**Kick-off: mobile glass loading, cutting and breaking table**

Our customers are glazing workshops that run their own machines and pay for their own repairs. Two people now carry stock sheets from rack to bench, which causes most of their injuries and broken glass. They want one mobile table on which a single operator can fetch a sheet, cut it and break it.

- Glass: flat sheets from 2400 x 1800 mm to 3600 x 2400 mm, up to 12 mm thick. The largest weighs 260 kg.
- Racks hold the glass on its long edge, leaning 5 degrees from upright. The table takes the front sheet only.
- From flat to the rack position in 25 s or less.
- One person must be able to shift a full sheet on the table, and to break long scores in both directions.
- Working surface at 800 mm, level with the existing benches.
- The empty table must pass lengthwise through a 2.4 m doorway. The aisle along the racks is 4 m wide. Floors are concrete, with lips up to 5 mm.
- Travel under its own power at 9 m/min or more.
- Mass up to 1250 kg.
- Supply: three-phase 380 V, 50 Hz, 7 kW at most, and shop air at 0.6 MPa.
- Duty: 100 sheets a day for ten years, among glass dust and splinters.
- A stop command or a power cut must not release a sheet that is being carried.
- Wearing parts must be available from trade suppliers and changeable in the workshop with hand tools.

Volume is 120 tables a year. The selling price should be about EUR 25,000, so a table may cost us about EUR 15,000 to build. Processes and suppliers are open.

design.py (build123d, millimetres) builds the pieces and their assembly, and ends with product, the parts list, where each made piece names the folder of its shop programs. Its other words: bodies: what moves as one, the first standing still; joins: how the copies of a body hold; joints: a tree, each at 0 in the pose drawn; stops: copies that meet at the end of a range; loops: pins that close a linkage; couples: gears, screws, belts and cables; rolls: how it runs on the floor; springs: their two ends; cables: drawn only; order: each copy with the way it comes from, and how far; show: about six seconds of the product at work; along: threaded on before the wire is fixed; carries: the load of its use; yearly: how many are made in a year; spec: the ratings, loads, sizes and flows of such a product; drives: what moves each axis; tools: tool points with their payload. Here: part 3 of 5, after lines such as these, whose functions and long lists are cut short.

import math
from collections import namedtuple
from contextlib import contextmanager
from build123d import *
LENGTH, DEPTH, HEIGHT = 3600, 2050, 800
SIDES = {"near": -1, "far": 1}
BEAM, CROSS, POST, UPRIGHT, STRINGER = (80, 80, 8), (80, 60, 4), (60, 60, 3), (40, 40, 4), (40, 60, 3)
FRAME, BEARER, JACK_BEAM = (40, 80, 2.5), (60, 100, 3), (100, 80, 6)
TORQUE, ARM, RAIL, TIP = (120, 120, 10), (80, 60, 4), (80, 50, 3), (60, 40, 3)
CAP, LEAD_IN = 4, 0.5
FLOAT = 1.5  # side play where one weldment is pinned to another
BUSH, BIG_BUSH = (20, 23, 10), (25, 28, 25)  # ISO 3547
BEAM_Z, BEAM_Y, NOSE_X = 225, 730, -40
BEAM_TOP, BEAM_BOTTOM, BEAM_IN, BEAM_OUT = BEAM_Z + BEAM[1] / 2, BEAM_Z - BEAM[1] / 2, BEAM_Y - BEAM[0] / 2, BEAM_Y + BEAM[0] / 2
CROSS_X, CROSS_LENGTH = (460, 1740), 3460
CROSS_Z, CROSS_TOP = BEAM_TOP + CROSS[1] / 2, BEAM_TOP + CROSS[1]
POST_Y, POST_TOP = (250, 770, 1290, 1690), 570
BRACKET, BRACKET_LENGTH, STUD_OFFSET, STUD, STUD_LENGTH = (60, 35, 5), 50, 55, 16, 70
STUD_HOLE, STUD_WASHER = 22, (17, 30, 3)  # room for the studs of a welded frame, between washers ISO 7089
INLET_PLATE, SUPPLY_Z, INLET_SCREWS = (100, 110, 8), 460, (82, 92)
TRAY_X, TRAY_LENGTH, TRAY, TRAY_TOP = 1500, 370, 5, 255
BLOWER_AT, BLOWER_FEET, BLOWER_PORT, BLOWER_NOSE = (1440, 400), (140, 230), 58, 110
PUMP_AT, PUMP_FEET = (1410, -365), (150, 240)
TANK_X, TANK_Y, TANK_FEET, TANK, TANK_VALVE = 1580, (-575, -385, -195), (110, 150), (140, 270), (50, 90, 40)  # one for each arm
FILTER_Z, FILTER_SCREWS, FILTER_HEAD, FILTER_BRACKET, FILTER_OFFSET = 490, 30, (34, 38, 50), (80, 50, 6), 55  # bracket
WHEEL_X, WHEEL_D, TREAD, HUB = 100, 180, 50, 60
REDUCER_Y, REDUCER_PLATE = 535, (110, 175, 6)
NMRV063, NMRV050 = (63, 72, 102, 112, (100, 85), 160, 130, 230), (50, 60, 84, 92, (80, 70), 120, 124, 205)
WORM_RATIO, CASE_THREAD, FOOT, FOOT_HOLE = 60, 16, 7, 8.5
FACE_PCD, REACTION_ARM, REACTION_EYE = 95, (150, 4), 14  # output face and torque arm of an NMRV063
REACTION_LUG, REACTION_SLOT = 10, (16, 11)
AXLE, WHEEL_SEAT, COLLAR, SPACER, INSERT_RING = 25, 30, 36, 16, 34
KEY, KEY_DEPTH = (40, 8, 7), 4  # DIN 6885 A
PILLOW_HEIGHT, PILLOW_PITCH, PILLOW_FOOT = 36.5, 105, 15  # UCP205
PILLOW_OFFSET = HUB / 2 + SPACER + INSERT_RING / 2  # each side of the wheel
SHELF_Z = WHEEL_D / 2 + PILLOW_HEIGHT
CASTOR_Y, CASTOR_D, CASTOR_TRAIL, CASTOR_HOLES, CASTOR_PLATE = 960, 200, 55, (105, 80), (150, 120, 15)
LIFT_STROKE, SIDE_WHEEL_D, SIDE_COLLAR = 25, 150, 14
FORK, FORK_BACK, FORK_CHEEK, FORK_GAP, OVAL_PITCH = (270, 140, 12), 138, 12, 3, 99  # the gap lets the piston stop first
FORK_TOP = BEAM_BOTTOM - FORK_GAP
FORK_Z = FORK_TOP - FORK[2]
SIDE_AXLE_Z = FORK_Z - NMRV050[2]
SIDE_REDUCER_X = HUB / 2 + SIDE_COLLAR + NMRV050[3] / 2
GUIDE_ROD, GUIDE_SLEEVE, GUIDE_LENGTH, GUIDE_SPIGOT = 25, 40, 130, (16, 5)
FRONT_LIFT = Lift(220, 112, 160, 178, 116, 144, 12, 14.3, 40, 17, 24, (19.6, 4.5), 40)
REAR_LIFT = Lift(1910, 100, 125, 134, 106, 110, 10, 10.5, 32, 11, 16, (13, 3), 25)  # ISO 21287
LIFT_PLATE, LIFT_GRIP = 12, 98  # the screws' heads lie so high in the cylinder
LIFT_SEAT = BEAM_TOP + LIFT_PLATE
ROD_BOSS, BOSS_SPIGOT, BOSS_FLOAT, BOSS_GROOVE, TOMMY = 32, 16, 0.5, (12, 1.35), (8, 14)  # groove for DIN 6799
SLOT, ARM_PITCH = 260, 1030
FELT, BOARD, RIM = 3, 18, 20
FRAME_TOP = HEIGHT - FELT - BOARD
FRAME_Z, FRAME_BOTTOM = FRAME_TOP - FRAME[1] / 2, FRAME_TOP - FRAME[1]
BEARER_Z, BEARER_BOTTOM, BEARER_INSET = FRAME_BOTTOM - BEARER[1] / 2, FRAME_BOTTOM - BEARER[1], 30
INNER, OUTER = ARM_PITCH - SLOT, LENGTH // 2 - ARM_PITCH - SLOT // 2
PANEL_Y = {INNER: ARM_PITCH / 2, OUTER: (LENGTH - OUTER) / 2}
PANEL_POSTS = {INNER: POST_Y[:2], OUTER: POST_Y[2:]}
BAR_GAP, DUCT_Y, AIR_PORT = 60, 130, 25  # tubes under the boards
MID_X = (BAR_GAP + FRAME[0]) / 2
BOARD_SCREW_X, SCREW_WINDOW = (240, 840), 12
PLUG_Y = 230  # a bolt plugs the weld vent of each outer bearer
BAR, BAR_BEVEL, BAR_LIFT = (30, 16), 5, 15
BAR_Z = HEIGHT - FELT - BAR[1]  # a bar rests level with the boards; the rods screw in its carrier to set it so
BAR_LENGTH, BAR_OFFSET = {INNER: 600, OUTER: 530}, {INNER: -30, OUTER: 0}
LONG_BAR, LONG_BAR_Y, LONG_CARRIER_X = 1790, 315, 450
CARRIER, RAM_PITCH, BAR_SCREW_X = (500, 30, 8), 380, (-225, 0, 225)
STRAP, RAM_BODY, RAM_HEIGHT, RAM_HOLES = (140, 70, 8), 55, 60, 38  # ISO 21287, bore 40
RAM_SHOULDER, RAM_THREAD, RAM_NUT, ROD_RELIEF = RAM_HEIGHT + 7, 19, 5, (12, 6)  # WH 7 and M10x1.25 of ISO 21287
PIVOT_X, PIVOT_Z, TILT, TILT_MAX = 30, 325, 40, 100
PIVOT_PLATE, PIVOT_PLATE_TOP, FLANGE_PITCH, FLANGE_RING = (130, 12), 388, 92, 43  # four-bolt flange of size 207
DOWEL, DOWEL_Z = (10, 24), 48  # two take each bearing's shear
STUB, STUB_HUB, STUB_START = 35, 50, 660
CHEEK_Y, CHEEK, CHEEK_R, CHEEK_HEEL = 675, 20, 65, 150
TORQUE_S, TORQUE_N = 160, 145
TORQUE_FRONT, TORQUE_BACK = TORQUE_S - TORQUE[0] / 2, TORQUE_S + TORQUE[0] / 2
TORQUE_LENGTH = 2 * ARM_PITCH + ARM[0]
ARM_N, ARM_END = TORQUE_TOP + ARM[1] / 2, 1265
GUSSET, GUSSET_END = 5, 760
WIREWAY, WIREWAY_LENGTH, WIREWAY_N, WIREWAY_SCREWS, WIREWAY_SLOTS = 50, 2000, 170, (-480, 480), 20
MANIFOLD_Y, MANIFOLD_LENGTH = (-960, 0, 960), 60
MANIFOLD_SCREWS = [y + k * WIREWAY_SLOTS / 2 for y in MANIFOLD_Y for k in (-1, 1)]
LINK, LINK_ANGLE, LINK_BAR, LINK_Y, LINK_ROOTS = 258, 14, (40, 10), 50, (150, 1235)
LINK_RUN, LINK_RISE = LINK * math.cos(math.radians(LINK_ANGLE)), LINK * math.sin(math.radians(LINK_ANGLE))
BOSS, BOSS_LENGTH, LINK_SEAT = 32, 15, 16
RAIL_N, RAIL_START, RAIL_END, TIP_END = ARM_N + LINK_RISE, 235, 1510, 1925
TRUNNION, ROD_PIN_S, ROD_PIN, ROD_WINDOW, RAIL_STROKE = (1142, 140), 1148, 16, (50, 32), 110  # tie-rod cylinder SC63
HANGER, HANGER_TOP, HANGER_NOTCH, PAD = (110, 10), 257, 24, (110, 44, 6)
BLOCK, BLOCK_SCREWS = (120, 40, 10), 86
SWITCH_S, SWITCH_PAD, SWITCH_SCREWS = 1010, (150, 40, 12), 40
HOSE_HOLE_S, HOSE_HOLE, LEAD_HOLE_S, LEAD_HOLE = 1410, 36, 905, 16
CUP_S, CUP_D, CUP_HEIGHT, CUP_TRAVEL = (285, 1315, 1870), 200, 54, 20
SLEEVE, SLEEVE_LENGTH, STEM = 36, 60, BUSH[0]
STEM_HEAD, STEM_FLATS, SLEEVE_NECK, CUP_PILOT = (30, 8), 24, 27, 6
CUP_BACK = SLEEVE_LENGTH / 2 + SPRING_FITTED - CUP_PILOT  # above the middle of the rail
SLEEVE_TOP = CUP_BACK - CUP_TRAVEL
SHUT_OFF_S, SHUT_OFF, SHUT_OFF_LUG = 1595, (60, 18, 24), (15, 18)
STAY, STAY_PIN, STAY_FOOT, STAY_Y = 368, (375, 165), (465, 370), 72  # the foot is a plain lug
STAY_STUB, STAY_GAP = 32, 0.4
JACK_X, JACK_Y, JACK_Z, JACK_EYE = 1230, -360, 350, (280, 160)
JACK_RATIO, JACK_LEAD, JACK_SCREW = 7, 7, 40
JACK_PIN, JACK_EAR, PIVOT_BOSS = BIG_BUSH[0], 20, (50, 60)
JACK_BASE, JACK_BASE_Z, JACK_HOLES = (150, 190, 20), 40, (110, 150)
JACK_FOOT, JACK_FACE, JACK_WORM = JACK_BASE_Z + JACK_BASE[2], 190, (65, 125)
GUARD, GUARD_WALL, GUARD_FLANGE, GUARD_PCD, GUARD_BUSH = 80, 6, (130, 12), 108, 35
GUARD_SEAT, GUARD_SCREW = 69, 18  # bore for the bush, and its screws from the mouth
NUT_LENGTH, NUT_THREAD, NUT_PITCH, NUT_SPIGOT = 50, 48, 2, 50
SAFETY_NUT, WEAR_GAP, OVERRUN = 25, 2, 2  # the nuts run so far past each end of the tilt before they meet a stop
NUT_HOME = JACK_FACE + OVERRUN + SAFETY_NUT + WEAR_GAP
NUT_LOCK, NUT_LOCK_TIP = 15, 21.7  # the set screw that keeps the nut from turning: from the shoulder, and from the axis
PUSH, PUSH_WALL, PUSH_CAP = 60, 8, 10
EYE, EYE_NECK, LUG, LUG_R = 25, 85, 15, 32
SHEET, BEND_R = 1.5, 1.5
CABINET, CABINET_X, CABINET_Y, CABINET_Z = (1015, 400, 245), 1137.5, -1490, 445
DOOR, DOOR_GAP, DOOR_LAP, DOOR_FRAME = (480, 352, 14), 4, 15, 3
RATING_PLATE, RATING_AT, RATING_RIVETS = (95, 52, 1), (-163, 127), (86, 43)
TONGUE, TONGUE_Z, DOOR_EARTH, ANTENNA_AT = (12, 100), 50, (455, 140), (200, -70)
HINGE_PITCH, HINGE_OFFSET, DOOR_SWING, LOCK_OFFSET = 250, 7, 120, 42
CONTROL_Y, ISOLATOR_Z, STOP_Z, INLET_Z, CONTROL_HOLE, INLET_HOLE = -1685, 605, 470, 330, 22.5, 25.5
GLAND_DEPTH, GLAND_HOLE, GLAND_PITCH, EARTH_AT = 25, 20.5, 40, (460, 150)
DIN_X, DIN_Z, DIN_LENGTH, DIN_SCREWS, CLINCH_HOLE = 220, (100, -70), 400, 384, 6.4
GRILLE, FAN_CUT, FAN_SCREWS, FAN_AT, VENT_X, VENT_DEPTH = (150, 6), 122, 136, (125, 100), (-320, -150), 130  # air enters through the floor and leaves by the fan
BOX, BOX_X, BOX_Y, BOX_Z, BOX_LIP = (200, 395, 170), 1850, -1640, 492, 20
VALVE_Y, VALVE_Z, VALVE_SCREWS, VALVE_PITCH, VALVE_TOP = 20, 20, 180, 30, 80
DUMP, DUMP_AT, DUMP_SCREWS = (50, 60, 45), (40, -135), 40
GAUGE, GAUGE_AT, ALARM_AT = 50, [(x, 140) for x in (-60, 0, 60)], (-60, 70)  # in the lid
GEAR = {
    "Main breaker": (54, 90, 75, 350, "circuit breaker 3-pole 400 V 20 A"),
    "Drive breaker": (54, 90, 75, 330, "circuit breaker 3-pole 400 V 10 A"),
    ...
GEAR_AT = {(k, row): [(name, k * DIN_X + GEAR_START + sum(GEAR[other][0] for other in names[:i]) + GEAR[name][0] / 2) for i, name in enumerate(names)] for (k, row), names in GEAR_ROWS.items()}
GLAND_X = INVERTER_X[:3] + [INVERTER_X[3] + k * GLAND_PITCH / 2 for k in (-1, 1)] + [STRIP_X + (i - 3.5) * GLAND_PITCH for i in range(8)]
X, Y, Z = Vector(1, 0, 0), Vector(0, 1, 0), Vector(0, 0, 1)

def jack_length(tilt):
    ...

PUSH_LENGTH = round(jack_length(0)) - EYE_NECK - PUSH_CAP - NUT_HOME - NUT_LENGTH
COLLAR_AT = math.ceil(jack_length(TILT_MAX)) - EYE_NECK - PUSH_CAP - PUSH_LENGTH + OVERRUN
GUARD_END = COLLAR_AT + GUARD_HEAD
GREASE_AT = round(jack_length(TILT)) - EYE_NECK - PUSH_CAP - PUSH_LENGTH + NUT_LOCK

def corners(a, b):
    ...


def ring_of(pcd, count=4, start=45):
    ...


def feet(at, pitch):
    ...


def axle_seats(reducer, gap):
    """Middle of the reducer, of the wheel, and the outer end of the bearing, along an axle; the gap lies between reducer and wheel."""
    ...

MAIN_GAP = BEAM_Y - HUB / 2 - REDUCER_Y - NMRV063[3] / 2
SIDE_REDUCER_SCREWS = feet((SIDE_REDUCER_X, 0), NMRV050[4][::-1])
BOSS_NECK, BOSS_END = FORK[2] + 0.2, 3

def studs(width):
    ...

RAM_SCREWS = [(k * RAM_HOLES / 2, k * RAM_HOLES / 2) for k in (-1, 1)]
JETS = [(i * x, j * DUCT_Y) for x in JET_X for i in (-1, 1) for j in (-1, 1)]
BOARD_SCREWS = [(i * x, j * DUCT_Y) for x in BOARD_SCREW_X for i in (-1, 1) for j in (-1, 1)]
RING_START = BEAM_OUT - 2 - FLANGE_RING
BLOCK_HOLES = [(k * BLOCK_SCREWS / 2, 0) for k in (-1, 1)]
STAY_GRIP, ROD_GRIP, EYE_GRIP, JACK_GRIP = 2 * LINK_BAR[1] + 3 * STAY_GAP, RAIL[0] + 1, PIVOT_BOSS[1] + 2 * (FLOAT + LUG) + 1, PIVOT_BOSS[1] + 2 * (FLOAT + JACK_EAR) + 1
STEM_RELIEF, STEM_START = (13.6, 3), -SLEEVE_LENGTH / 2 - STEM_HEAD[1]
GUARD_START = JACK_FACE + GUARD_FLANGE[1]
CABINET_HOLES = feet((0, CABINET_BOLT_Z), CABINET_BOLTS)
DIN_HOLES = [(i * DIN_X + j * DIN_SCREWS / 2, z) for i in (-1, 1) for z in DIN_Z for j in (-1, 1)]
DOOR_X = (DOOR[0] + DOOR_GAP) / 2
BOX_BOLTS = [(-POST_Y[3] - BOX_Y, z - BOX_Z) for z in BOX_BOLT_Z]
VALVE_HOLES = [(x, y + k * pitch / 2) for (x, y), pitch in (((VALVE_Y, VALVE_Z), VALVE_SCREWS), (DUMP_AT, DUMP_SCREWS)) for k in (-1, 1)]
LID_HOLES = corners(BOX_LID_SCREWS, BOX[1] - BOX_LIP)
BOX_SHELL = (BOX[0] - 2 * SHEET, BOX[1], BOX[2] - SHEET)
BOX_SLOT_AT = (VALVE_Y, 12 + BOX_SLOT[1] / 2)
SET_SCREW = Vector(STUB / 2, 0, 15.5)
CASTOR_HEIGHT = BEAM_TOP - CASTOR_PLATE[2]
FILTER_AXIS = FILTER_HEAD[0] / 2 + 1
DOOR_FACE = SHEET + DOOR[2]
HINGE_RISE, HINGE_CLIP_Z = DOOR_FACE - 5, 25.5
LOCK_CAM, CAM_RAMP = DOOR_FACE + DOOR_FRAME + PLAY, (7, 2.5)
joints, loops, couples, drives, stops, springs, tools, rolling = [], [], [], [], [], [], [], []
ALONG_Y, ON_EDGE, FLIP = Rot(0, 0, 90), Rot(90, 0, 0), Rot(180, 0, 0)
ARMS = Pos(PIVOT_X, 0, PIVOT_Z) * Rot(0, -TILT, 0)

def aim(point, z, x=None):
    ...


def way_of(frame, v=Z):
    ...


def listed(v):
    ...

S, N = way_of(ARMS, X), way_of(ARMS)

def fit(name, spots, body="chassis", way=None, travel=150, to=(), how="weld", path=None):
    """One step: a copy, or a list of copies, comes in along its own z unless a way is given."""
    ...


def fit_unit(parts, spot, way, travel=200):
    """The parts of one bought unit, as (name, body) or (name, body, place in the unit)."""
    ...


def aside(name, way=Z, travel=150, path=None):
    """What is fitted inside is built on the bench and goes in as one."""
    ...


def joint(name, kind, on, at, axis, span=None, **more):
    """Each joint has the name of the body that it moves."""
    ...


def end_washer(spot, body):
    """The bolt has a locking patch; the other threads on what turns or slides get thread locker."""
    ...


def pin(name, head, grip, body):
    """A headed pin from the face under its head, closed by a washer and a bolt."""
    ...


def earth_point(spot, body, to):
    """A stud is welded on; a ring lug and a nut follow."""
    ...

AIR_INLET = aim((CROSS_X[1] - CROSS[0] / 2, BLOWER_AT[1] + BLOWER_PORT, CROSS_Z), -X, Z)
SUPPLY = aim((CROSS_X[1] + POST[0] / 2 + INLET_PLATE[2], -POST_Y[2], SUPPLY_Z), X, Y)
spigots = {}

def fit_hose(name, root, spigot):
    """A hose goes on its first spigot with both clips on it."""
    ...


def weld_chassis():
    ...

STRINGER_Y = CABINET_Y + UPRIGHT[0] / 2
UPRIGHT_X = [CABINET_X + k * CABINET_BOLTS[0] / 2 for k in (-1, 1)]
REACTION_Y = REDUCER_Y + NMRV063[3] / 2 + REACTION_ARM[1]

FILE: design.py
# The regulator is reached from the near side, ahead of the cabinet, and the vacuum filter from the rear
FILTERS = {
    "Regulator": Pos(UPRIGHT_X[0] - UPRIGHT[0] / 2 + FILTER_BRACKET[2], STRINGER_Y + UPRIGHT[0] / 2 + FILTER_OFFSET, FILTER_Z),
    "Vacuum filter": Pos(CROSS_X[1] + POST[0] / 2 - FILTER_BRACKET[2], -POST_Y[0] - POST[0] / 2 - FILTER_OFFSET, FILTER_Z) * Rot(0, 0, 180),
}


def wheel_set(name, kind, size, gap, reducer, out, on, diameter):
    """Axle, keys, wheel and gearmotor; gives the place of the outer bearing's ring."""
    drive, hub, end = axle_seats(size, gap)
    along = way_of(reducer, Y) * out
    origin = aim(reducer.position - along * drive, along, way_of(reducer, X))
    fit(f"{kind} axle", origin, name)
    if size is NMRV063:
        fit_unit([("Pillow block", on), ("Pillow ring", name)], aim(origin.position + along * (hub - PILLOW_OFFSET), along, X * -out), -along, 250)
        fit("Reducer spacer", origin * Pos(0, 0, size[3]), name, -along, 200)
    fit("Key", [origin * Pos(d / 2 - KEY_DEPTH, 0, z) for z, d in ((drive, AXLE), (hub, WHEEL_SEAT))], name, way_of(origin, X), 30)
    _, tyre = fit_unit([(f"{kind} centre", name), (f"{kind} tyre", name)], origin * Pos(0, 0, hub), along)
    fit("Axle spacer", origin * Pos(0, 0, hub + HUB / 2), name)
    with aside(f"{name} gearmotor", -along, 200):
        _, wheel, motor, rotor = fit_unit([(f"{kind} reducer", on), (f"{kind} worm wheel", name), (f"{kind} motor", on), (f"{kind} rotor", f"{name} rotor")], reducer, -along)
        if size is NMRV063:
            face = aim(reducer.position + along * drive, along, Z)
            fit("Torque arm", face, on)
            fit("Bolt M8x16", [face * Pos(x, y, REACTION_ARM[1]) for x, y in ring_of(FACE_PCD)], on, travel=60)
    end_washer(origin * FLIP, name)
    joint(name, "hinge", on, (origin * Pos(0, 0, hub)).position, way_of(reducer, Y))
    joint(f"{name} rotor", "hinge", on, (reducer * Pos(0, 0, size[0])).position, way_of(reducer, X))
    couples.append({"follows": f"{name} rotor", "drive": name, "ratio": WORM_RATIO, "between": [rotor, wheel], "unit": True})
    # 1400 rpm through 60:1; 0.55 kW gives 140 N m and 0.37 kW gives 80 N m
    rated = 140 if size is NMRV063 else 80
    drives.append({"joint": name, "by": [motor, rotor], "rated": rated, "peak": 1.5 * rated, "speed": 140})
    if diameter == WHEEL_D:
        rolling.append([name, tyre])
    return origin * Pos(0, 0, end - INSERT_RING / 2)


def fit_running_gear():
    """A front axle runs in two pillow blocks, and its gearmotor hangs on it."""
    for side, k in SIDES.items():
        name = f"{side} wheel"
        with aside(f"{name} set", -Z, 300):
            ring = wheel_set(name, "Wheel", NMRV063, MAIN_GAP, Pos(WHEEL_X, k * REDUCER_Y, WHEEL_D / 2), k, "chassis", WHEEL_D)
            fit_unit([("Pillow block", "chassis"), ("Pillow ring", name)], aim(ring.position, Y * k, X * -k), Y * k)
            end_washer(ring * Pos(0, 0, INSERT_RING / 2), name)
        fit("Bolt M10x25", [aim((x, y, SHELF_Z - PILLOW_FOOT), -Z) for x, y in feet((WHEEL_X, k * BEAM_Y), (PILLOW_PITCH, 2 * PILLOW_OFFSET))], travel=60)
        eye = aim((WHEEL_X, k * REACTION_Y, WHEEL_D / 2 + REACTION_ARM[0]), Y * k, X)
        behind = eye * Pos(0, 0, -REACTION_EYE - REACTION_LUG) * FLIP
        fit("Bolt M10x40", eye, travel=45)
        fit("Washer M10", behind, travel=30)
        fit("Nyloc nut M10", behind * Pos(0, 0, 2), travel=30)
        top, hub = Pos(CROSS_X[1], k * CASTOR_Y, CASTOR_HEIGHT), Pos(CASTOR_TRAIL, 0, CASTOR_D / 2 - CASTOR_HEIGHT) * ON_EDGE
        fork, wheel = f"{side} castor", f"{side} castor wheel"
        *_, tyre = fit_unit([("Castor top", "chassis"), ("Castor fork", fork), ("Castor centre", wheel, hub), ("Castor tyre", wheel, hub)], top, -Z, 300)
        for j in (-1, 1):
            fit("Bolt M10x20", [top * Pos(x, y, -6) * FLIP for x, y in corners(*CASTOR_HOLES) if j * y > 0], path=[Z * -27, Y * 40 * j, Z * -250])
        joint(fork, "hinge", "chassis", top.position, Z)
        joint(wheel, "hinge", fork, (top * hub).position, Y)
        rolling.append([wheel, tyre])


def fit_sideways_unit(i, end, size, force):
    lift, name, unit = f"{end} lift", f"{end} side wheel", Pos(size.x, 0, 0) * Rot(0, 0, 180 * i)
    inward, guides = way_of(unit, X), [Pos(size.x + k * size.guides, 0, 0) for k in (-1, 1)]

    def piece(text):
        return f"Rear {text.lower()}" if i else text

    joint(lift, "slide", "chassis", (size.x, 0, BEAM_BOTTOM), -Z, [0, LIFT_STROKE])
    for j, guide in enumerate(guides):
        for z, k in ((0, -1), (GUIDE_LENGTH - BIG_BUSH[2], 1)):
            fit("Guide bush", guide * Pos(0, 0, BEAM_BOTTOM + z), way=Z * k, to=f"Guide sleeve-{2 * i + j + 1}", how="press")
    with aside(f"{end} sideways unit", -Z, 400):
        top = fit(piece("Fork plate"), unit * Pos(0, 0, FORK_Z), lift)
        fit("Fork cheek", unit * aim((-HUB / 2 - SIDE_COLLAR + FORK_CHEEK / 2, 0, SIDE_AXLE_Z), X, Y), lift, -Z, to=top)
        fit(piece("Rod boss"), unit * Pos(0, 0, FORK_TOP), lift)
        fit("Boss clip", unit * Pos(0, 0, FORK_TOP - BOSS_NECK - BOSS_GROOVE[1]) * ALONG_Y, lift, way_of(unit, -Y), 40)
        fit("Guide rod", [guide * Pos(0, 0, FORK_TOP) for guide in guides], lift)
        fit("Flat screw M10x25", [guide * Pos(0, 0, FORK_Z) * FLIP for guide in guides], lift)
        with aside(f"{name} set", inward, 350):
            ring = wheel_set(name, "Side", NMRV050, SIDE_COLLAR, unit * Pos(SIDE_REDUCER_X, 0, SIDE_AXLE_Z) * Rot(0, 0, -90), -1, lift, SIDE_WHEEL_D)
        fit("Flat screw M8x30", [unit * Pos(a, b, FORK_TOP) for a, b in SIDE_REDUCER_SCREWS], lift)
        fit("Nyloc nut M8", [unit * Pos(a, b, FORK_Z - FOOT) * FLIP for a, b in SIDE_REDUCER_SCREWS], lift, path=[Z * -13, way_of(unit, Y) * 160])
        fit_unit([("Oval bearing", lift), ("Oval ring", name)], ring, -inward)
        fit("Bolt M10x25", [ring * Pos(k * OVAL_PITCH / 2, 0, 11 - INSERT_RING / 2) for k in (-1, 1)], lift)
        end_washer(ring * Pos(0, 0, INSERT_RING / 2), name)
    seat = Pos(size.x, 0, LIFT_SEAT)
    by = fit_unit([(piece("Lift cylinder"), "chassis"), (piece("Lift piston"), lift)], seat, Z, 250)
    fit(f"Cap screw M{size.screw}x110", [seat * Pos(a, b, LIFT_GRIP) for a, b in corners(size.pitch, size.pitch)])
    drives.append({"joint": lift, "by": by, "rated": 0.95 * force, "peak": force, "speed": 25})


def fit_air_plant():
    fit_hose("Blower hose", AIR_INLET, spigots["blower"])
    for y in (k * y for y in PANEL_Y.values() for k in (-1, 1)):
        fit_hose("Riser hose", Pos(CROSS_X[1], y, CROSS_TOP), spigots[y])
    for name, at, pitch in (("Blower", BLOWER_AT, BLOWER_FEET), ("Vacuum pump", PUMP_AT, PUMP_FEET), *(("Vacuum tank", (TANK_X, y), TANK_FEET) for y in TANK_Y)):
        fit(name, Pos(*at, TRAY_TOP), travel=400, path=[X * -30, Z * 400] if name == "Blower" else None)
        fit("Bolt M8x25", [Pos(x, y, TRAY_TOP + 5) for x, y in feet(at, pitch)], travel=400)
        fit("Nyloc nut M8", [Pos(x, y, TRAY_TOP - TRAY) * FLIP for x, y in feet(at, pitch)], travel=60)
    for kind, back in FILTERS.items():
        fit_unit([(f"{kind} head", "chassis"), (f"{kind} bowl", "chassis")], back, -way_of(back, X), 100)
        fit("Cap screw M5x40", [back * aim((-FILTER_HEAD[0], 0, k * FILTER_SCREWS / 2), -X) for k in (-1, 1)], travel=60)


ARM_Y = {"near": -ARM_PITCH, "middle": 0, "far": ARM_PITCH}
HANGER_FACE = ARM[0] / 2 + PAD[2] + HANGER[1]


def weld_bosses(frame, pivots, tube_copy, body):
    bosses = []
    for k in (-1, 1):
        spots = [frame * aim((s, k * (LINK_Y - 0.5 - BOSS_LENGTH / 2), 0), Y * k) for s in pivots]
        bosses += zip(fit("Link boss", spots, body, to=tube_copy), spots)
    return bosses


def press_bushes(bosses, body):
    for boss, spot in bosses:
        fit("Bush", spot * Pos(0, 0, BOSS_LENGTH / 2 - BUSH[2]), body, travel=40, to=boss, how="press")

def fit_tilt_frame():
    joint("tilt", "hinge", "chassis", (PIVOT_X, 0, PIVOT_Z), -Y, [-TILT, TILT_MAX - TILT])
    with aside("tilt frame", Z, 700):
        torque = fit("Torque tube", ARMS * Pos(TORQUE_S, 0, TORQUE_N) * ALONG_Y, "tilt")
        fit("Jack lug", [ARMS * Pos(JACK_EYE[0], JACK_Y + k * (FLOAT + (PIVOT_BOSS[1] + LUG) / 2), JACK_EYE[1]) * ON_EDGE for k in (-1, 1)], "tilt", S, to=torque)
        bosses = []
        for k in (-1, 1):
            fit("Torque cap", ARMS * aim((TORQUE_S, k * (TORQUE_LENGTH + GUSSET) / 2, TORQUE_N), Y * k, X), "tilt", to=torque)
            cheek = fit("Pivot cheek", ARMS * Pos(0, k * CHEEK_Y, 0) * ON_EDGE, "tilt", -N, to=torque)
            fit("Pivot stub", aim((PIVOT_X, k * STUB_START, PIVOT_Z), Y * k), "tilt", to=cheek)
        for y in ARM_Y.values():
            middle = ARMS * Pos(0, y, ARM_N)
            beam = fit("Arm beam", middle, "tilt", to=torque)
            bosses += weld_bosses(middle, LINK_ROOTS, beam, "tilt")
            gussets = []
            for k in (-1, 1):
                gussets.append(fit("Arm gusset", ARMS * Pos(0, y + k * (ARM[0] + GUSSET) / 2, 0) * ON_EDGE, "tilt", Y * k, 60, [beam] if k * y > 0 else [beam, torque]))
                pad = fit("Hanger pad", middle * aim((TRUNNION[0], k * (ARM[0] + PAD[2]) / 2, 0), Y * k, X), "tilt", to=beam)
                fit("Cylinder hanger", ARMS * Pos(TRUNNION[0], y + k * (HANGER_FACE - HANGER[1] / 2), TRUNNION[1]) * ON_EDGE, "tilt", Y * k, 60, pad)
                if k * y > 0:
                    fit("Restraint stub", ARMS * aim((STAY_PIN[0], y + k * (ARM[0] / 2 + GUSSET), STAY_PIN[1]), Y * k), "tilt", to=gussets[-1])
            if y:
                fit("Restraint brace", ARMS * Pos(STAY_PIN[0], y, STAY_PIN[1]) * ON_EDGE, "tilt", -N, to=gussets)
        press_bushes(bosses, "tilt")
        floor = ARMS * aim((TORQUE_FRONT, 0, WIREWAY_N), -X, -Y)
        fit("Wireway", floor, "tilt")
        fit("Button screw M5x10", [floor * Pos(y, 0, 2) for y in WIREWAY_SCREWS], "tilt")
        for name in ("Manifold", "Sensor junction"):
            fit(name, [floor * Pos(y, 0, 0) for y in MANIFOLD_Y], "tilt")
        fit("Cap screw M5x45", [floor * Pos(y, 0, 39.5) for y in MANIFOLD_SCREWS], "tilt")
        fit("Wireway lid", floor, "tilt")
        for k in (-1, 1):
            ring = aim((PIVOT_X, k * (RING_START + FLANGE_RING / 2), PIVOT_Z), Y * -k, -X)
            fit_unit([("Flange bearing", "chassis"), ("Flange ring", "tilt")], ring, Y * k, 80)
            fit("Set screw M6x6", ring * aim(SET_SCREW + X * 6, X), "tilt", travel=100)
    for k in (-1, 1):
        spots = feet((PIVOT_X, PIVOT_Z), (FLANGE_PITCH, FLANGE_PITCH))
        fit("Bolt M12x45", [aim((x, k * (BEAM_OUT + PIVOT_PLATE[1]), z), Y * k, X) for x, z in spots], travel=80)
        fit("Nyloc nut M12", [aim((x, k * (BEAM_OUT - 16), z), Y * -k, X) for x, z in spots], travel=30)
        fit("Dowel", [aim((PIVOT_X, k * (BEAM_OUT + PIVOT_PLATE[1] - DOWEL[1]), PIVOT_Z + j * DOWEL_Z), Y * k) for j in (-1, 1)], travel=40, to=f"Pivot plate-{1 + (k > 0)}", how="press")


REAR_PIN = Vector(JACK_X, JACK_Y, JACK_Z)
FRONT_PIN = (ARMS * Pos(JACK_EYE[0], JACK_Y, JACK_EYE[1])).position
THRUST = (FRONT_PIN - REAR_PIN).normalized()
JACK = aim(REAR_PIN, THRUST, Y.cross(THRUST))


def fit_pivot_boss(name, centre, body, way, to):
    """Welded in its saddle, then bushed from both ends."""
    spot = centre * ON_EDGE
    boss = fit(name, spot, body, way, to=to)
    for z, k in ((-PIVOT_BOSS[1] / 2, -1), (PIVOT_BOSS[1] / 2 - BIG_BUSH[2], 1)):
        fit("Large bush", spot * Pos(0, 0, z), body, way_of(spot) * k, 40, boss, "press")
    fit("Grease nipple", centre * aim((PIVOT_BOSS[0] / 2, 0, 0), X), body, travel=30)


def fit_jack():
    out = jack_length(TILT)
    nut_at = out - EYE_NECK - PUSH_CAP - PUSH_LENGTH
    shoulder = JACK * Pos(0, 0, nut_at)
    with aside("jack", way_of(JACK, X), 400):
        base = fit("Jack base", JACK * Pos(0, 0, JACK_FOOT - JACK_BASE[2] / 2), "jack")
        ears = fit("Jack ear", [JACK * Pos(0, k * (PIVOT_BOSS[1] - JACK_EAR - 4) / 2, 0) * ON_EDGE for k in (-1, 1)], "jack", -THRUST, to=base)
        fit_pivot_boss("Jack boss", JACK, "jack", -THRUST, ears)
        parts = [("Jack housing", "jack"), ("Jack motor", "jack"), ("Cam switch", "jack"), ("Jack rotor", "jack rotor"), ("Jack screw", "jack screw")]
        nuts = [(name, "push tube", JACK.inverse() * shoulder) for name in ("Jack nut", "Safety nut")]
        housing, motor, _, rotor, screw, nut, follower = fit_unit(parts + nuts, JACK, THRUST)
        fit("Bolt M12x40", [JACK * Pos(x, y, JACK_BASE_Z) * FLIP for x, y in corners(*JACK_HOLES)], "jack")
        with aside("guard", THRUST, 700):
            flange = fit("Guard flange", JACK * Pos(0, 0, JACK_FACE), "jack")
            guard = fit("Guard tube", JACK * Pos(0, 0, GUARD_START), "jack", to=flange)
            collar = fit("Guard head", JACK * Pos(0, 0, COLLAR_AT), "jack", to=guard)
        fit("Bolt M8x25", [JACK * Pos(x, y, GUARD_START) for x, y in ring_of(GUARD_PCD)], "jack", travel=60)
        with aside("push tube", THRUST, 500):
            push = fit("Push tube", shoulder, "push tube")
            cap = fit("Push cap", shoulder * Pos(0, 0, PUSH_LENGTH), "push tube", to=push)
            eye = fit("Jack eye", JACK * Pos(0, 0, out) * FLIP * ON_EDGE, "push tube", THRUST, to=cap)
            fit_pivot_boss("Eye boss", JACK * Pos(0, 0, out), "push tube", THRUST, eye)
            fit("Guard bush", JACK * Pos(0, 0, GUARD_END), "jack", -THRUST, 450)
        for k in (-1, 1):
            fit("Button screw M5x8", JACK * aim((0, k * GUARD / 2, GUARD_END - GUARD_SCREW), Y * k), "jack", travel=30)
        fit("Set screw M6x8", shoulder * aim((NUT_LOCK_TIP + 8, 0, NUT_LOCK), X), "push tube", travel=40)
        fit("Grease nipple", JACK * aim((GUARD / 2, 0, GREASE_AT), X), "jack", travel=30)
    pin("Jack pin", aim(REAR_PIN - Y * (JACK_GRIP / 2), Y), JACK_GRIP, "chassis")
    pin("Eye pin", aim(FRONT_PIN - Y * (EYE_GRIP / 2), Y), EYE_GRIP, "tilt")
    joint("jack", "hinge", "chassis", REAR_PIN, Y)
    down, up = round(NUT_HOME - OVERRUN + NUT_LENGTH - nut_at, 2), round(COLLAR_AT - nut_at, 2)
    joint("push tube", "slide", "jack", shoulder.position, THRUST, [down, up])
    stops.extend([{"joint": "push tube", "at": down, "between": [follower, housing]}, {"joint": "push tube", "at": up, "between": [nut, collar]}])
    joint("jack screw", "hinge", "jack", REAR_PIN + THRUST * JACK_WORM[1], THRUST)
    joint("jack rotor", "hinge", "jack", (JACK * Pos(JACK_WORM[0], 0, JACK_WORM[1])).position, Y)
    loops.append({"between": ["push tube", "tilt"], "at": listed(FRONT_PIN), "axis": listed(Y)})
    couples.append({"follows": "jack screw", "drive": "push tube", "ratio": -360 / JACK_LEAD, "between": [screw, nut], "unit": True})
    couples.append({"follows": "jack rotor", "drive": "jack screw", "ratio": JACK_RATIO, "between": [rotor, screw], "unit": True})
    drives.append({"joint": "tilt", "by": [motor, rotor], "rated": 4900, "peak": 7300, "speed": 5, "brake": True})


def fit_restraints():
    """Two bars that fold as the arms come down. Behind safety nut and stop collar they are the last hold, straight 3 degrees past full tilt."""
    foot, head = Vector(STAY_FOOT[0], 0, STAY_FOOT[1]), (ARMS * Pos(STAY_PIN[0], 0, STAY_PIN[1])).position
    half = (head - foot) / 2
    knee = foot + half + half.normalized().cross(Y) * math.sqrt(STAY**2 - half.length**2)
    t = LINK_BAR[1]
    for side, k in SIDES.items():
        upper, lower = f"{side} upper restraint", f"{side} lower restraint"
        level = lambda offset: Y * (k * (ARM_PITCH + STAY_Y + offset))
        for body, start, offset, way in ((upper, head, t / 2, Y * k), (lower, foot, 1.5 * t + STAY_GAP, -X)):
            spot = aim(start + level(offset), Y * k, knee - start)
            with aside(body, way, 80):
                bar_copy = fit("Restraint bar", spot, body)
                fit("Bush", [spot * Pos(x, 0, -t / 2) for x in (0, STAY)], body, to=bar_copy, how="press")
        end_washer(aim(head + level(t + FLOAT), Y * k), "tilt")
        pin("Restraint pin", aim(knee + level(STAY_GRIP - STAY_GAP), Y * -k), STAY_GRIP, lower)
        pin("Restraint pin", aim(foot + level(t + STAY_GRIP), Y * -k), STAY_GRIP, "chassis")
        joint(lower, "hinge", "chassis", foot + level(1.5 * t), Y)
        joint(upper, "hinge", "tilt", head + level(t / 2), Y)
        loops.append({"between": [lower, upper], "at": listed(knee + level(t)), "axis": listed(Y)})


CYLINDER_LEAN = math.degrees(math.atan2(ROD_PIN_S - TRUNNION[0], RAIL_N - TRUNNION[1]))
ELBOW_TURN = (180, 0, 180)


def fit_cup(name, spot, rail, sleeve, turn):
    for z, k in ((-SLEEVE_LENGTH / 2, -1), (SLEEVE_TOP - BUSH[2], 1)):
        fit("Bush", spot * Pos(0, 0, z), rail, N * k, 40, sleeve, "press")
    stem = fit("Cup stem", spot, name, -N)
    spring = fit("Cup spring", spot * Pos(0, 0, SLEEVE_LENGTH / 2), rail, N)
    disc, _ = fit_unit([("Cup disc", name), ("Cup rubber", name)], spot * Pos(0, 0, CUP_BACK), N)
    fit("Elbow", spot * Pos(0, 0, STEM_START) * Rot(0, 0, turn), name, -N, 40)
    joint(name, "slide", rail, spot.position, -N, [0, CUP_TRAVEL])
    springs.append({"copy": spring, "from": [rail, listed(spot.position + N * (SLEEVE_LENGTH / 2))], "to": [name, listed(spot.position + N * (CUP_BACK + CUP_PILOT))]})
    stops.append({"joint": name, "at": 0, "between": [stem, sleeve]})
    stops.append({"joint": name, "at": CUP_TRAVEL, "between": [disc, sleeve]})


def fit_arm(side, y):
    arm = ARMS * Pos(0, y, 0)
    middle, cylinder = arm * Pos(0, 0, RAIL_N), arm * Pos(TRUNNION[0], 0, TRUNNION[1]) * Rot(0, CYLINDER_LEAN, 0)
    rail, barrel, lift = f"{side} rail", f"{side} cylinder", f"{side} rail lift"
    links = [f"{side} lower links", f"{side} upper links"]
    rod_pin = (middle * Pos(ROD_PIN_S, 0, 0)).position
    joint(links[0], "hinge", "tilt", (arm * Pos(LINK_ROOTS[0], 0, ARM_N)).position, -Y)
    joint(rail, "hinge", links[0], (middle * Pos(LINK_ROOTS[0] + LINK_RUN, 0, 0)).position, Y)
    joint(links[1], "hinge", "tilt", (arm * Pos(LINK_ROOTS[1], 0, ARM_N)).position, -Y)
    joint(barrel, "hinge", "tilt", cylinder.position, Y)
    joint(lift, "slide", barrel, cylinder.position, way_of(cylinder), [0, RAIL_STROKE])
    loops.append({"between": [links[1], rail], "at": listed((middle * Pos(LINK_ROOTS[1] + LINK_RUN, 0, 0)).position), "axis": listed(Y)})
    loops.append({"between": [lift, rail], "at": listed(rod_pin), "axis": listed(Y)})
    parts = [("Rail cylinder head", barrel), ("Rail barrel", barrel), ("Rail cylinder foot", barrel), ("Rail piston", lift)]
    _, case, _, piston = fit_unit(parts, cylinder, -N, 250)
    drives.append({"joint": lift, "by": [case, piston], "rated": 1700, "peak": 1870, "speed": 50})  # bore 63 at 0.6 MPa, less its seals' friction
    for k in (-1, 1):
        spot = arm * aim((TRUNNION[0], k * (HANGER_FACE + BLOCK[2] / 2), TRUNNION[1]), Y * k, X)
        with aside(f"{side} trunnion block {k + 2}", Y * k, 60):
            bearing = fit("Trunnion block", spot, "tilt")
            fit("Bush", spot * Pos(0, 0, -BLOCK[2] / 2), "tilt", to=bearing, how="press")
        fit("Cap screw M8x20", [spot * Pos(x, 0, BLOCK[2] / 2) for x, _ in BLOCK_HOLES], "tilt", travel=60)
    with aside(rail, N, 250):
        main = fit("Cup rail", middle, rail)
        cap = fit("Rail cap", middle * aim((RAIL_END + PAD[2] / 2, 0, 0), X, Y), rail, to=main)
        tip = fit("Rail tip", middle, rail, S, to=cap)
        fit("Tip cap", middle * aim((TIP_END + CAP / 2, 0, 0), X, Y), rail, to=tip)
        pad = middle * Pos(SWITCH_S, 0, (RAIL[1] + SWITCH_PAD[2]) / 2)
        fit("Switch pad", pad, rail, to=main)
        sleeves = [fit("Cup sleeve", middle * Pos(s, 0, 0), rail, to=main if s < RAIL_END else tip) for s in CUP_S]
        press_bushes(weld_bosses(middle, [s + LINK_RUN for s in LINK_ROOTS], main, rail), rail)
        for name, s, k in (("Hose grommet", HOSE_HOLE_S, -1), ("Lead grommet", LEAD_HOLE_S, 1)):
            fit(name, middle * Pos(s, 0, k * (RAIL[1] - RAIL[2]) / 2), rail, N * k, 30, main, "snap")
        fit("Glass switch", pad * Pos(0, 0, SWITCH_PAD[2] / 2), rail)
        fit("Cap screw M5x40", [pad * Pos(k * SWITCH_SCREWS / 2, 0, SWITCH_PAD[2] / 2 + 30) for k in (-1, 1)], rail)
        valve, handle = middle * Pos(SHUT_OFF_S, 0, -TIP[1] / 2) * FLIP, f"{side} shut-off"
        fit("Rivet nut M5", valve * Pos(0, SHUT_OFF_LUG[0], 0), rail, travel=40, to=tip, how="crimp")
        fit_unit([("Shut-off valve", rail), ("Shut-off handle", handle)], valve, -N, 60)
        fit("Cap screw M5x30", valve * Pos(0, *SHUT_OFF_LUG), rail, travel=60)
        joint(handle, "hinge", rail, valve.position, N, [0, 90])  # shuts the top cup off for sheets that don't reach it
        for level, s, sleeve, turn in zip(("low", "mid", "top"), CUP_S, sleeves, ELBOW_TURN):
            fit_cup(f"{side} {level} cup", middle * Pos(s, 0, 0), rail, sleeve, turn)
    pin("Rod pin", aim(rod_pin + Y * (ROD_GRIP / 2), -Y), ROD_GRIP, rail)
    for body, s in zip(links, LINK_ROOTS):
        root = arm * Pos(s, 0, ARM_N) * Rot(0, -LINK_ANGLE, 0)
        fit("Link axle", [root * Pos(x, 0, 0) * ON_EDGE for x in (0, LINK)], body)
        for k in (-1, 1):
            fit("Lift link", root * Pos(0, k * (LINK_Y + LINK_BAR[1] / 2), 0) * ON_EDGE, body, path=[Y * 70 * k, N * 400])
            for x in (0, LINK):
                end_washer(root * aim((x, k * (LINK_Y + LINK_BAR[1]), 0), Y * k, X), body)
    tools.append({"on": main, "at": listed((middle * Pos(ROD_PIN_S, 0, CUP_BACK + CUP_HEIGHT)).position), "payload_kg": 87})  # a third of 260 kg


rams = {}


def ram_spots(frame, carriers):
    return [frame * Pos(c + k * RAM_PITCH / 2, 0, FRAME_BOTTOM) * ALONG_Y for c in carriers for k in (-1, 1)]


def fit_bar(name, piece, frame, carriers):
    rams[name] = ram_spots(frame, carriers)
    with aside(name, Z, 200):
        fit(piece, frame * Pos(0, 0, BAR_Z), name)
        under = [frame * Pos(c, 0, BAR_Z - CARRIER[2]) for c in carriers]
        fit("Bar carrier", under, name, -Z)
        fit("Wood screw", [spot * Pos(x, 0, 0) * FLIP for spot in under for x in BAR_SCREW_X], name)
        by = []
        for i, spot in enumerate(rams[name], 1):
            with aside(f"{name} ram {i}", -Z, 200):
                by.append(fit_unit([("Ram", "chassis"), ("Ram piston", name)], spot, -Z))
                fit("Ram nut", spot * Pos(0, 0, BAR_Z - CARRIER[2] - RAM_NUT - FRAME_BOTTOM), name, travel=30)
    fit("Cap screw M6x16", [spot * Pos(x, y, -STRAP[2]) * FLIP for spot in rams[name] for x, y in RAM_SCREWS], travel=40)
    joint(name, "slide", "chassis", (frame * Pos(0, 0, FRAME_TOP)).position, Z, [0, BAR_LIFT])
    drives.append({"joint": name, "by": by[0], "rated": 700 * len(by), "peak": 750 * len(by), "speed": 50})  # bore 40 at 0.6 MPa, less its spring


def fit_panel(side, k, width):
    kind, slotted = "Inner" if width == INNER else "Outer", width == INNER and k < 0
    name, panel = f"{side} {kind.lower()}", Pos(DEPTH / 2, k * PANEL_Y[width], 0)
    level, row = panel * Pos(0, 0, FRAME_Z), panel * Pos(0, k * BAR_OFFSET[width], 0) * ALONG_Y
    long_row, long_carriers = panel * Pos(0, k * LONG_BAR_Y, 0), (-LONG_CARRIER_X, LONG_CARRIER_X)
    feet_at = [Pos(x, k * (y - STUD_OFFSET), POST_TOP) for x in CROSS_X for y in PANEL_POSTS[width]]
    on_washer = Pos(0, 0, STUD_WASHER[2])
    fit("Washer M16", feet_at, travel=30)
    with aside(f"{name} panel", Z, 500):
        sides = [fit("Side tube", level * Rot(0, 0, a) * Pos(0, (FRAME[0] - width) / 2, 0)) for a in (0, 180)]
        mids, nuts, plugs = [], [], []
        for x, a, end in zip(CROSS_X, (180, 0), ("front", "rear")):
            half = level * Rot(0, 0, a)
            rim = fit(f"{kind} end tube", half * Pos((DEPTH - FRAME[0]) / 2, 0, 0) * ALONG_Y, to=sides)
            mids.append(fit(f"{kind} mid tube", half * Pos(MID_X, 0, 0) * ALONG_Y, to=sides))
            runs = [half * Pos(0, j * DUCT_Y, 0) for j in (-1, 1)]
            ducts = fit(f"{end.title()} air tube", runs, to=[rim, mids[-1]])
            nuts += [(duct, [run * Pos(u, 0, FRAME[1] / 2) for u in BOARD_SCREW_X]) for duct, run in zip(ducts, runs)]
            across = aim((x, k * PANEL_Y[width], BEARER_Z), Z, Y * k)
            beam = fit(f"{kind} {end} bearer", across, way=-Z, to=sides + ducts)
            for j in (-1, 1):
                fit("Bearer cap", across * aim((j * (width / 2 - BEARER_INSET + CAP / 2), 0, 0), X * j, Y), to=beam)
            fit("Stud", [across * Pos(u, 0, 5 - BEARER[1] / 2) for u in studs(width)], way=-Z, to=beam)
            if width == OUTER:
                plugs.append((beam, across * aim((PLUG_Y, -BEARER[0] / 2, 0), -Y, X)))
        fit("Spigot", across * Pos(0, 0, -BEARER[1] / 2) * FLIP, to=beam)
        drop = Pos(0, 0, -STRAP[2] / 2)
        fit("Ram strap", [spot * drop for spot in ram_spots(row, (0,))], way=-Z, to=mids)
        if slotted:
            fit("Ram strap", [spot * drop for spot in ram_spots(long_row, long_carriers)], way=-Z, to=sides[0])
        for duct, spots in nuts:
            fit("Rivet nut M5", spots, travel=40, to=duct, how="crimp")
        for beam, spot in plugs:
            fit("Rivet nut M8", spot, travel=40, to=beam, how="crimp")
            fit("Bolt M8x20", spot, travel=40)
        fit("Nut M16", [spot * on_washer for spot in feet_at], way=-Z)
        fit_bar(f"{name} bar", f"{kind} bar", row, (0,))
        if slotted:
            fit_bar("long bar", "Long bar", long_row, long_carriers)
        deck, kind = panel * Pos(0, 0, FRAME_TOP), "Slotted" if slotted else kind
        top = fit(f"{kind} board", deck)
        fit("Flat screw M5x30", [deck * Pos(x, y, BOARD) for x, y in BOARD_SCREWS])
        fit("Air insert", [deck * Pos(x, y, -3) for x, y in JETS], to=top, how="glue")  # bedded in sealant where they enter the tubes
        fit(f"{kind} felt", deck * Pos(0, 0, BOARD), to=top, how="glue")
    for pair, inward in ((feet_at[:2], [X * 100, Z * -110]), (feet_at[2:], [X * -60])):
        under = [spot * Pos(0, 0, -BRACKET[2]) * FLIP for spot in pair]
        for piece, spots in (("Washer M16", under), ("Nut M16", [spot * on_washer for spot in under])):
            fit(piece, spots, path=[Z * -40, *inward, Y * 1700 * k])


CAB = aim((CABINET_X, CABINET_Y, CABINET_Z), -Y, X)
VALVE_BOX = aim((BOX_X, BOX_Y, BOX_Z), X, Y)
CONTROL_X = CABINET_X - CABINET[0] / 2
FAN_SEAT = CAB * aim((CABINET[0] / 2, FAN_AT[1], FAN_AT[0]), X, Z)
ANTENNA = CAB * aim((CABINET[0] / 2, ANTENNA_AT[1], ANTENNA_AT[0]), X, Z)
gear_at = {}


def fit_cabinet():
    w, h, deep = CABINET
    for i, pair in enumerate((CABINET_HOLES[:2], CABINET_HOLES[2:])):
        fit("Rivet nut M8", [CAB * Pos(x, y, 0) for x, y in pair], travel=40, to=f"Upright-{i + 1}", how="crimp")
    with aside("cabinet", -Y, 400):
        shell = fit("Cabinet shell", CAB)
        fit("Clinch nut", [CAB * Pos(x, y, 0) * FLIP for x, y in DIN_HOLES], to=shell, how="press")
        fit("Earth stud", CAB * Pos(*EARTH_AT, 0), way=Y, travel=40, to=shell, how="press")
        ends = [fit(name, aim((CABINET_X + k * (w - SHEET) / 2, CABINET_Y, CABINET_Z), -X, -Y), way=X * k, to=shell) for name, k in (("Control end", -1), ("Fan end", 1))]
        frame = fit("Door frame", CAB * Pos(0, 0, deep - DOOR_FRAME / 2), to=[shell, *ends])
        hinges = {k: [aim((CABINET_X + k * (DOOR_X + DOOR[0] / 2 + HINGE_OFFSET), CABINET_Y - deep - HINGE_RISE, CABINET_Z + j * HINGE_PITCH / 2), Z, X) for j in (-1, 1)] for k in (-1, 1)}
        hinge_feet = {k: fit(f"{hand} hinge foot", hinges[k], way=-Y, to=frame) for hand, k in (("Left", -1), ("Right", 1))}
        wall = lambda z, k: aim((CONTROL_X + (SHEET if k > 0 else 0), CONTROL_Y, z), X * k, Y * k)
        window = [X * 50, Y * -200]
        fit_unit([("Isolator plate", "chassis"), ("Isolator knob", "isolator")], wall(ISOLATOR_Z, -1), -X)
        joint("isolator", "hinge", "chassis", wall(ISOLATOR_Z, -1).position, -X, [0, 90])
        fit("Isolator switch", wall(ISOLATOR_Z, 1), path=[X * 50, Z * -40, Y * -200])  # down past the top of the door frame
        fit("Stop button", wall(STOP_Z, -1))
        fit("Stop contacts", wall(STOP_Z, 1), path=window)
        fit("Mains connector", wall(INLET_Z, -1))
        fit("Inlet nut", wall(INLET_Z, 1), path=window)
        fit("Gland", [CAB * aim((x, -h / 2, GLAND_DEPTH), -Y, X) for x in GLAND_X])
        fit("Gland nut", [CAB * aim((x, SHEET - h / 2, GLAND_DEPTH), Y, X) for x in GLAND_X], path=[Z * 60, Y * -200])
        fit("Antenna", ANTENNA)
        fit("Gland nut", ANTENNA * Pos(0, 0, -SHEET) * FLIP, path=[X * -60, Y * -200])
        for (k, row), devices in GEAR_AT.items():
            track = CAB * Pos(k * DIN_X, DIN_Z[row], SHEET)
            with aside(f"switchgear {k + 1 + row}", -Y, 350):
                rail = fit("DIN rail", track)
                for name, x in devices:
                    gear_at[fit(name, CAB * Pos(x, DIN_Z[row], SHEET), way=X, travel=420, to=rail, how="clamp")] = (x, DIN_Z[row])
            fit("Button screw M5x8", [track * Pos(j * DIN_SCREWS / 2, 0, 1) for j in (-1, 1)], travel=300)
        fit("Earth lug", CAB * Pos(*EARTH_AT, SHEET), travel=300)
        fit("Earth nut", CAB * Pos(*EARTH_AT, SHEET + 1.5), travel=300)
        for name, spot in [("Filter fan", FAN_SEAT)] + [("Outlet filter", CAB * aim((x, -h / 2, VENT_DEPTH), -Y, X)) for x in VENT_X]:
            fit(name, spot, travel=80)
            fit("Tapping screw", [spot * Pos(x, y, GRILLE[1]) for x, y in corners(FAN_SCREWS, FAN_SCREWS)], travel=40)
    fit("Bolt M8x20", [CAB * Pos(x, y, SHEET) for x, y in CABINET_HOLES], travel=300)
    fit("Supply inlet", SUPPLY)
    fit("Button screw M5x10", [SUPPLY * Pos(x, y, 4) for x, y in corners(*INLET_SCREWS)])
    for end, piece, k, first in (("rear", "Lock door", 1, {}), ("front", "Plain door", -1, {"rear door": 90})):
        name, face = f"{end} door", CAB * Pos(k * DOOR_X, 0, deep + DOOR_FACE)
        joint(name, "hinge", "chassis", hinges[k][0].position, Z * k, [0, DOOR_SWING], after={"door lock": 90, **first})
        with aside(name, path=[Z * (32 if k > 0 else 180), Y * -100]):
            leaf = fit(piece, face * FLIP, name)
            wings = fit("Hinge leaf", [spot * Rot(0, 0, 90 + 90 * k) for spot in hinges[k]], name, X * k, to=leaf)
            if k < 0:
                fit("Door tongue", CAB * Pos(0, TONGUE_Z, deep + SHEET / 2), name, Y, to=leaf)
                label = face * Pos(*RATING_AT, 0)
                fit("Rating plate", label, name, travel=30)
                fit("Rivet", [label * Pos(x, y, RATING_PLATE[2]) for x, y in corners(*RATING_RIVETS)], name, travel=30)
            earth_point(CAB * aim((k * DOOR_EARTH[0], DOOR_EARTH[1], deep + DOOR[2]), -Z, -X), name, leaf)
            fit("Door gasket", face * Pos(0, 0, -SHEET) * FLIP, name, to=leaf, how="glue")
            if k > 0:
                keyhole = face * Pos(LOCK_OFFSET - DOOR_X, 0, 0)
                fit_unit([("Lock body", name), ("Lock barrel", "door lock")], keyhole, -Y)
                fit("Lock nut", keyhole * Pos(0, 0, -SHEET) * FLIP, name)
                joint("door lock", "hinge", name, keyhole.position, -Y, [0, 90])
        if k > 0:
            through_front = [Y * 20, X * -200, Y * -200]
            fit("Lock cam", keyhole, "door lock", path=through_front)
            fit("Button screw M5x10", keyhole * Pos(0, 0, -LOCK_CAM - 3) * FLIP, "door lock", path=through_front)
        fit("Hinge clip", [spot * Pos(0, 0, HINGE_CLIP_Z) * ALONG_Y for spot in hinges[k]], way=-Y, travel=30)
        stops.append({"joint": name, "at": DOOR_SWING, "between": [wings[0], hinge_feet[k][0]]})


def fit_valve_box():
    w, _, deep = BOX
    fit("Rivet nut M8", [VALVE_BOX * Pos(x, y, 0) for x, y in BOX_BOLTS], travel=40, to="Box bracket-1", how="crimp")
    with aside("valve box", X, 300):
        shell = fit("Box shell", VALVE_BOX)
        for k in (-1, 1):
            fit("Box side", VALVE_BOX * aim((k * (w - SHEET) / 2, 0, BOX_SHELL[2] / 2), X * k, Y), to=shell)
        fit("Edge trim", VALVE_BOX * aim((BOX_SLOT_AT[0], (SHEET - BOX[1]) / 2, BOX_SLOT_AT[1]), -Y, X), travel=30, to=shell, how="snap")
        fit("Valve terminal", VALVE_BOX * Pos(VALVE_Y, VALVE_Z, SHEET), travel=250)
        fit("Dump valve", VALVE_BOX * Pos(*DUMP_AT, SHEET), travel=250)
        fit("Cap screw M6x16", [VALVE_BOX * Pos(x, y, 0) * FLIP for x, y in VALVE_HOLES])
    fit("Bolt M8x20", [VALVE_BOX * Pos(x, y, SHEET) for x, y in BOX_BOLTS], travel=250)
    with aside("box lid", X):
        lid = fit("Box lid", VALVE_BOX * Pos(0, 0, deep - SHEET / 2))
        fit("Vacuum gauge", [VALVE_BOX * Pos(x, y, deep) for x, y in GAUGE_AT], to=lid, how="clamp")
        fit("Vacuum alarm", VALVE_BOX * Pos(*ALARM_AT, deep))
        fit("Alarm nut", VALVE_BOX * Pos(*ALARM_AT, deep - SHEET) * FLIP)
    fit("Tapping screw", [VALVE_BOX * Pos(x, y, deep) for x, y in LID_HOLES])


weld_chassis()
fit_running_gear()
# Bore 160 at 0.6 MPa: the front wheels come up with 7.8 kN at the most, and would with 11.3 kN if a full sheet stood upright
fit_sideways_unit(0, "front", FRONT_LIFT, 12000)
# Bore 125 at 0.2 MPa: it only grips, and the castors stay down
fit_sideways_unit(1, "rear", REAR_LIFT, 2450)
fit_air_plant()
fit_tilt_frame()
fit_jack()
for side, y in ARM_Y.items():
    fit_arm(side, y)
fit_restraints()
fit_cabinet()
fit_valve_box()
for side, k in SIDES.items():
    for width in (INNER, OUTER):
        fit_panel(side, k, width)


# Cables and hoses

BLUE_TUBE, GREY_CABLE, BLACK_CABLE, EARTH_WIRE = "#1e9ce0 plastic", "#b9bbbd plastic", "black rubber", "#9fb82a plastic"
TUBE_D, LEAD_D, BEND = 8, 5, 3.4  # BEND: radius in diameters
cables = []


def leg(body, points, frame=Pos()):
    return body, [(frame * Pos(Vector(p))).position for p in points]


def lay(d, finish, *legs):
    """Straight runs with round bends, tied to the body of each leg; between two legs it hangs free."""
    through = []
    for body, points in legs:
        ways = [(b - a).normalized() for a, b in zip(points, points[1:])]
        marks = [(points[0], ways[0])]
        for corner, before, after in zip(points[1:], ways, ways[1:]):
            half = math.radians(before.get_angle(after)) / 2
            back, bulge = BEND * d * math.tan(half), BEND * d * (1 / math.cos(half) - 1)
            crown = [(corner + (after - before).normalized() * bulge, (before + after).normalized())] if half > 0.8 else []
            marks += [(corner - before * back, before), *crown, (corner + after * back, after)]
        marks.append((points[-1], ways[-1]))
        for spot, way in marks:
            if not through or (spot - Vector(*through[-1][1])).dot(way) > 1:
                through.append([body, listed(spot), listed(way)])
    cables.append({"d": d, "finish": finish, "through": through})


def fixed(*points):
    return leg("chassis", points)


def lane(i):
    """Distance from the beam and height of a place in a bundle."""
    return 8 + 13 * (i % 3), BEAM_TOP + 10 + 13 * (i // 3)


REAR_FACE, BACK_FACE, FRONT_FACE = CROSS_X[1] - CROSS[0] / 2, CROSS_X[1] + CROSS[0] / 2, CROSS_X[0] + CROSS[0] / 2
GLAND_Y, UNDER_CABINET, STRINGER_FACE = CABINET_Y - GLAND_DEPTH, 178, STRINGER_Y + STRINGER[0] / 2


def from_gland(gland):
    """From the device above a gland to under the cabinet."""
    x, device = CABINET_X + GLAND_X[gland], "Tilt inverter" if gland < 5 else "Terminal strip"
    return [(x, GLAND_Y, CABINET_Z + DIN_Z[1] - GEAR[device][1] / 2), (x, GLAND_Y, UNDER_CABINET)]


def trunk(start, i, y, rear=True):
    """From beside the stringer along it, then along a cross beam as far as y."""
    u, z = lane(i)
    x = REAR_FACE - u if rear else FRONT_FACE + u
    return [(start[0], STRINGER_FACE + u, start[2]), (start[0], STRINGER_FACE + u, z), (x, STRINGER_FACE + u, z), (x, y, z)]


def feeder(gland, i, y, rear=True):
    start = from_gland(gland)
    return start + trunk(start[-1], i, y, rear)


def go(points, **moves):
    """Goes on from the last point, one axis after the other."""
    for axis, value in moves.items():
        points = points + [tuple(value if name == axis[0] else old for name, old in zip("xyz", points[-1]))]
    return points

def lay_motor_cables():
    for gland, i, k in ((1, 2, -1), (2, 0, 1)):
        lay(9, BLACK_CABLE, fixed(*go(feeder(gland, i, k * REDUCER_Y - 78, False), z=WHEEL_D / 2 + NMRV063[0], x=330)))
    for gland, i, end, k in ((3, 1, "front", -1), (4, 0, "rear", 1)):
        x, z = (REAR_LIFT if k > 0 else FRONT_LIFT).x - k * 12, SIDE_AXLE_Z + NMRV050[0]
        drop = go(feeder(gland, i, k * 360, k > 0), z=z + 10, x=x - k * 150)
        lay(9, BLACK_CABLE, fixed(*drop), leg(f"{end} lift", [(x, k * 260, z), (x, k * 204, z)]))
    lay(10, BLACK_CABLE, fixed(*go(feeder(5, 1, 240), z=TRAY_TOP + 272, x=BLOWER_AT[0], y=BLOWER_AT[1] - 53)))
    lay(9, BLACK_CABLE, fixed(*go(feeder(6, 2, -660), x=PUMP_AT[0], z=TRAY_TOP + 157, y=PUMP_AT[1] - 85)))
    for gland, i, d, y in ((0, 3, 11, -285), (7, 4, 7, -255)):
        lay(d, BLACK_CABLE, fixed(*go(feeder(gland, i, JACK_Y + y - 70), x=JACK_X + 90, z=430)), leg("jack", [(172, y, 20), (172, y, 66)], JACK))
    lay(7, GREY_CABLE, fixed(*go(feeder(8, 5, -100), x=JACK_X - 60, z=370)), leg("jack", [(JACK_WORM[0], 205, JACK_WORM[1]), (JACK_WORM[0], 170, JACK_WORM[1])], JACK))
    lay(7, GREY_CABLE, fixed(*go(feeder(9, 6, TANK_Y[0] - 115), z=TANK_PORT_Z, x=TANK_X, y=TANK_Y[0] - TANK_VALVE[1] / 2)))
    lay(9, GREY_CABLE, fixed(*go(from_gland(12), y=BOX_Y + VALVE_Y - 25, x=BOX_X + 22, z=BOX_Z + VALVE_Z - 105)))
    switch = (FILTERS["Regulator"] * Pos(-FILTER_HEAD[0], 0, 0)).position
    lay(7, GREY_CABLE, fixed(*go(from_gland(11), y=switch.Y, z=232, x=switch.X - 80, z2=switch.Z, x2=switch.X)))
    side = STRINGER_FACE + 10
    mains = [(SUPPLY.position.X + 32, -POST_Y[2] - 35, SUPPLY_Z), (SUPPLY.position.X + 32, side, SUPPLY_Z), (1620, side, 350), (560, side, 350), (560, -1540, 350), (560, -1580, 222)]
    lay(14, BLACK_CABLE, fixed(*mains, (CONTROL_X - 22, CONTROL_Y, 222), (CONTROL_X - 22, CONTROL_Y, INLET_Z - 45)))


TANK_PORT_Z = TRAY_TOP + 5 + TANK[1] + TANK_VALVE[2] / 2


def from_box(start, i, y):
    """From a point in the valve box through its floor, then behind the rear cross beam as far as y."""
    u, z = lane(i)
    return go(start, z=240) + [(BACK_FACE + u + 60, -1520, 240), (BACK_FACE + u - 3, -1420, z), (BACK_FACE + u - 3, y, z)]


def from_valve(valve, port, i, y):
    top = BOX_X + SHEET + VALVE_TOP
    return from_box(go([(top, BOX_Y + VALVE_Y + 20 * port, BOX_Z + VALVE_Z + (valve - 2.5) * VALVE_PITCH)], x=top + 28 + 6 * valve), i, y)


def filter_port(kind, k):
    return tuple((FILTERS[kind] * Pos(-FILTER_AXIS, k * (FILTER_HEAD[1] / 2 + 7), 0)).position)


def side_lane(i):
    """A place in the bundle outside the near side beam."""
    return -BEAM_OUT - 7 - 10 * (i % 2), BEAM_BOTTOM + 20 + 10 * (i // 2)


def lay_vacuum_lines():
    """From the tanks through the filter to the pump; blow-off air and the valves' cable pass from tank to tank."""
    w, length, _ = TANK_VALVE
    lay(TUBE_D, BLUE_TUBE, fixed(*go([filter_port("Vacuum filter", 1)], y=-470, x=PUMP_AT[0], y2=PUMP_AT[1] + 150, z=TRAY_TOP + 190)))
    lay(TUBE_D, BLUE_TUBE, fixed(*go([filter_port("Vacuum filter", -1)], y=TANK_Y[2], x=REAR_FACE - 20, z=TANK_PORT_Z, x2=TANK_X + w / 2)))
    lay(6, BLUE_TUBE, fixed(*go(from_valve(5, -1, 10, TANK_Y[0]), z=TANK_PORT_Z, x=TANK_X + w / 2)))
    for a, b in zip(TANK_Y, TANK_Y[1:]):
        for d, finish, x in ((TUBE_D, BLUE_TUBE, -14), (7, GREY_CABLE, 0), (6, BLUE_TUBE, 14)):
            lay(d, finish, fixed((TANK_X + x, a + length / 2, TANK_PORT_Z), (TANK_X + x, b - length / 2, TANK_PORT_Z)))
    for i, (u, v) in enumerate(GAUGE_AT):
        y, level = side_lane(i)
        back = go([(BOX_X + BOX[2] - 38, BOX_Y + u, BOX_Z + v)], x=BOX_X + 110 - 7 * i, y=BOX_Y - 22)
        down = from_box(back, 11 + i, y - 70)
        lay(4, BLUE_TUBE, fixed(*down, (down[-1][0], y, level), (VACUUM_DROP[i] - 30, y, level)))
    alarm = (BOX_X + BOX[2] - 45, BOX_Y + ALARM_AT[0], BOX_Z + ALARM_AT[1])
    lay(4, GREY_CABLE, fixed(*go([alarm], x=BOX_X + 22, y=BOX_Y + VALVE_Y - 40)))


VACUUM_DROP = [TANK_X - 80 - 10 * i for i in range(3)]
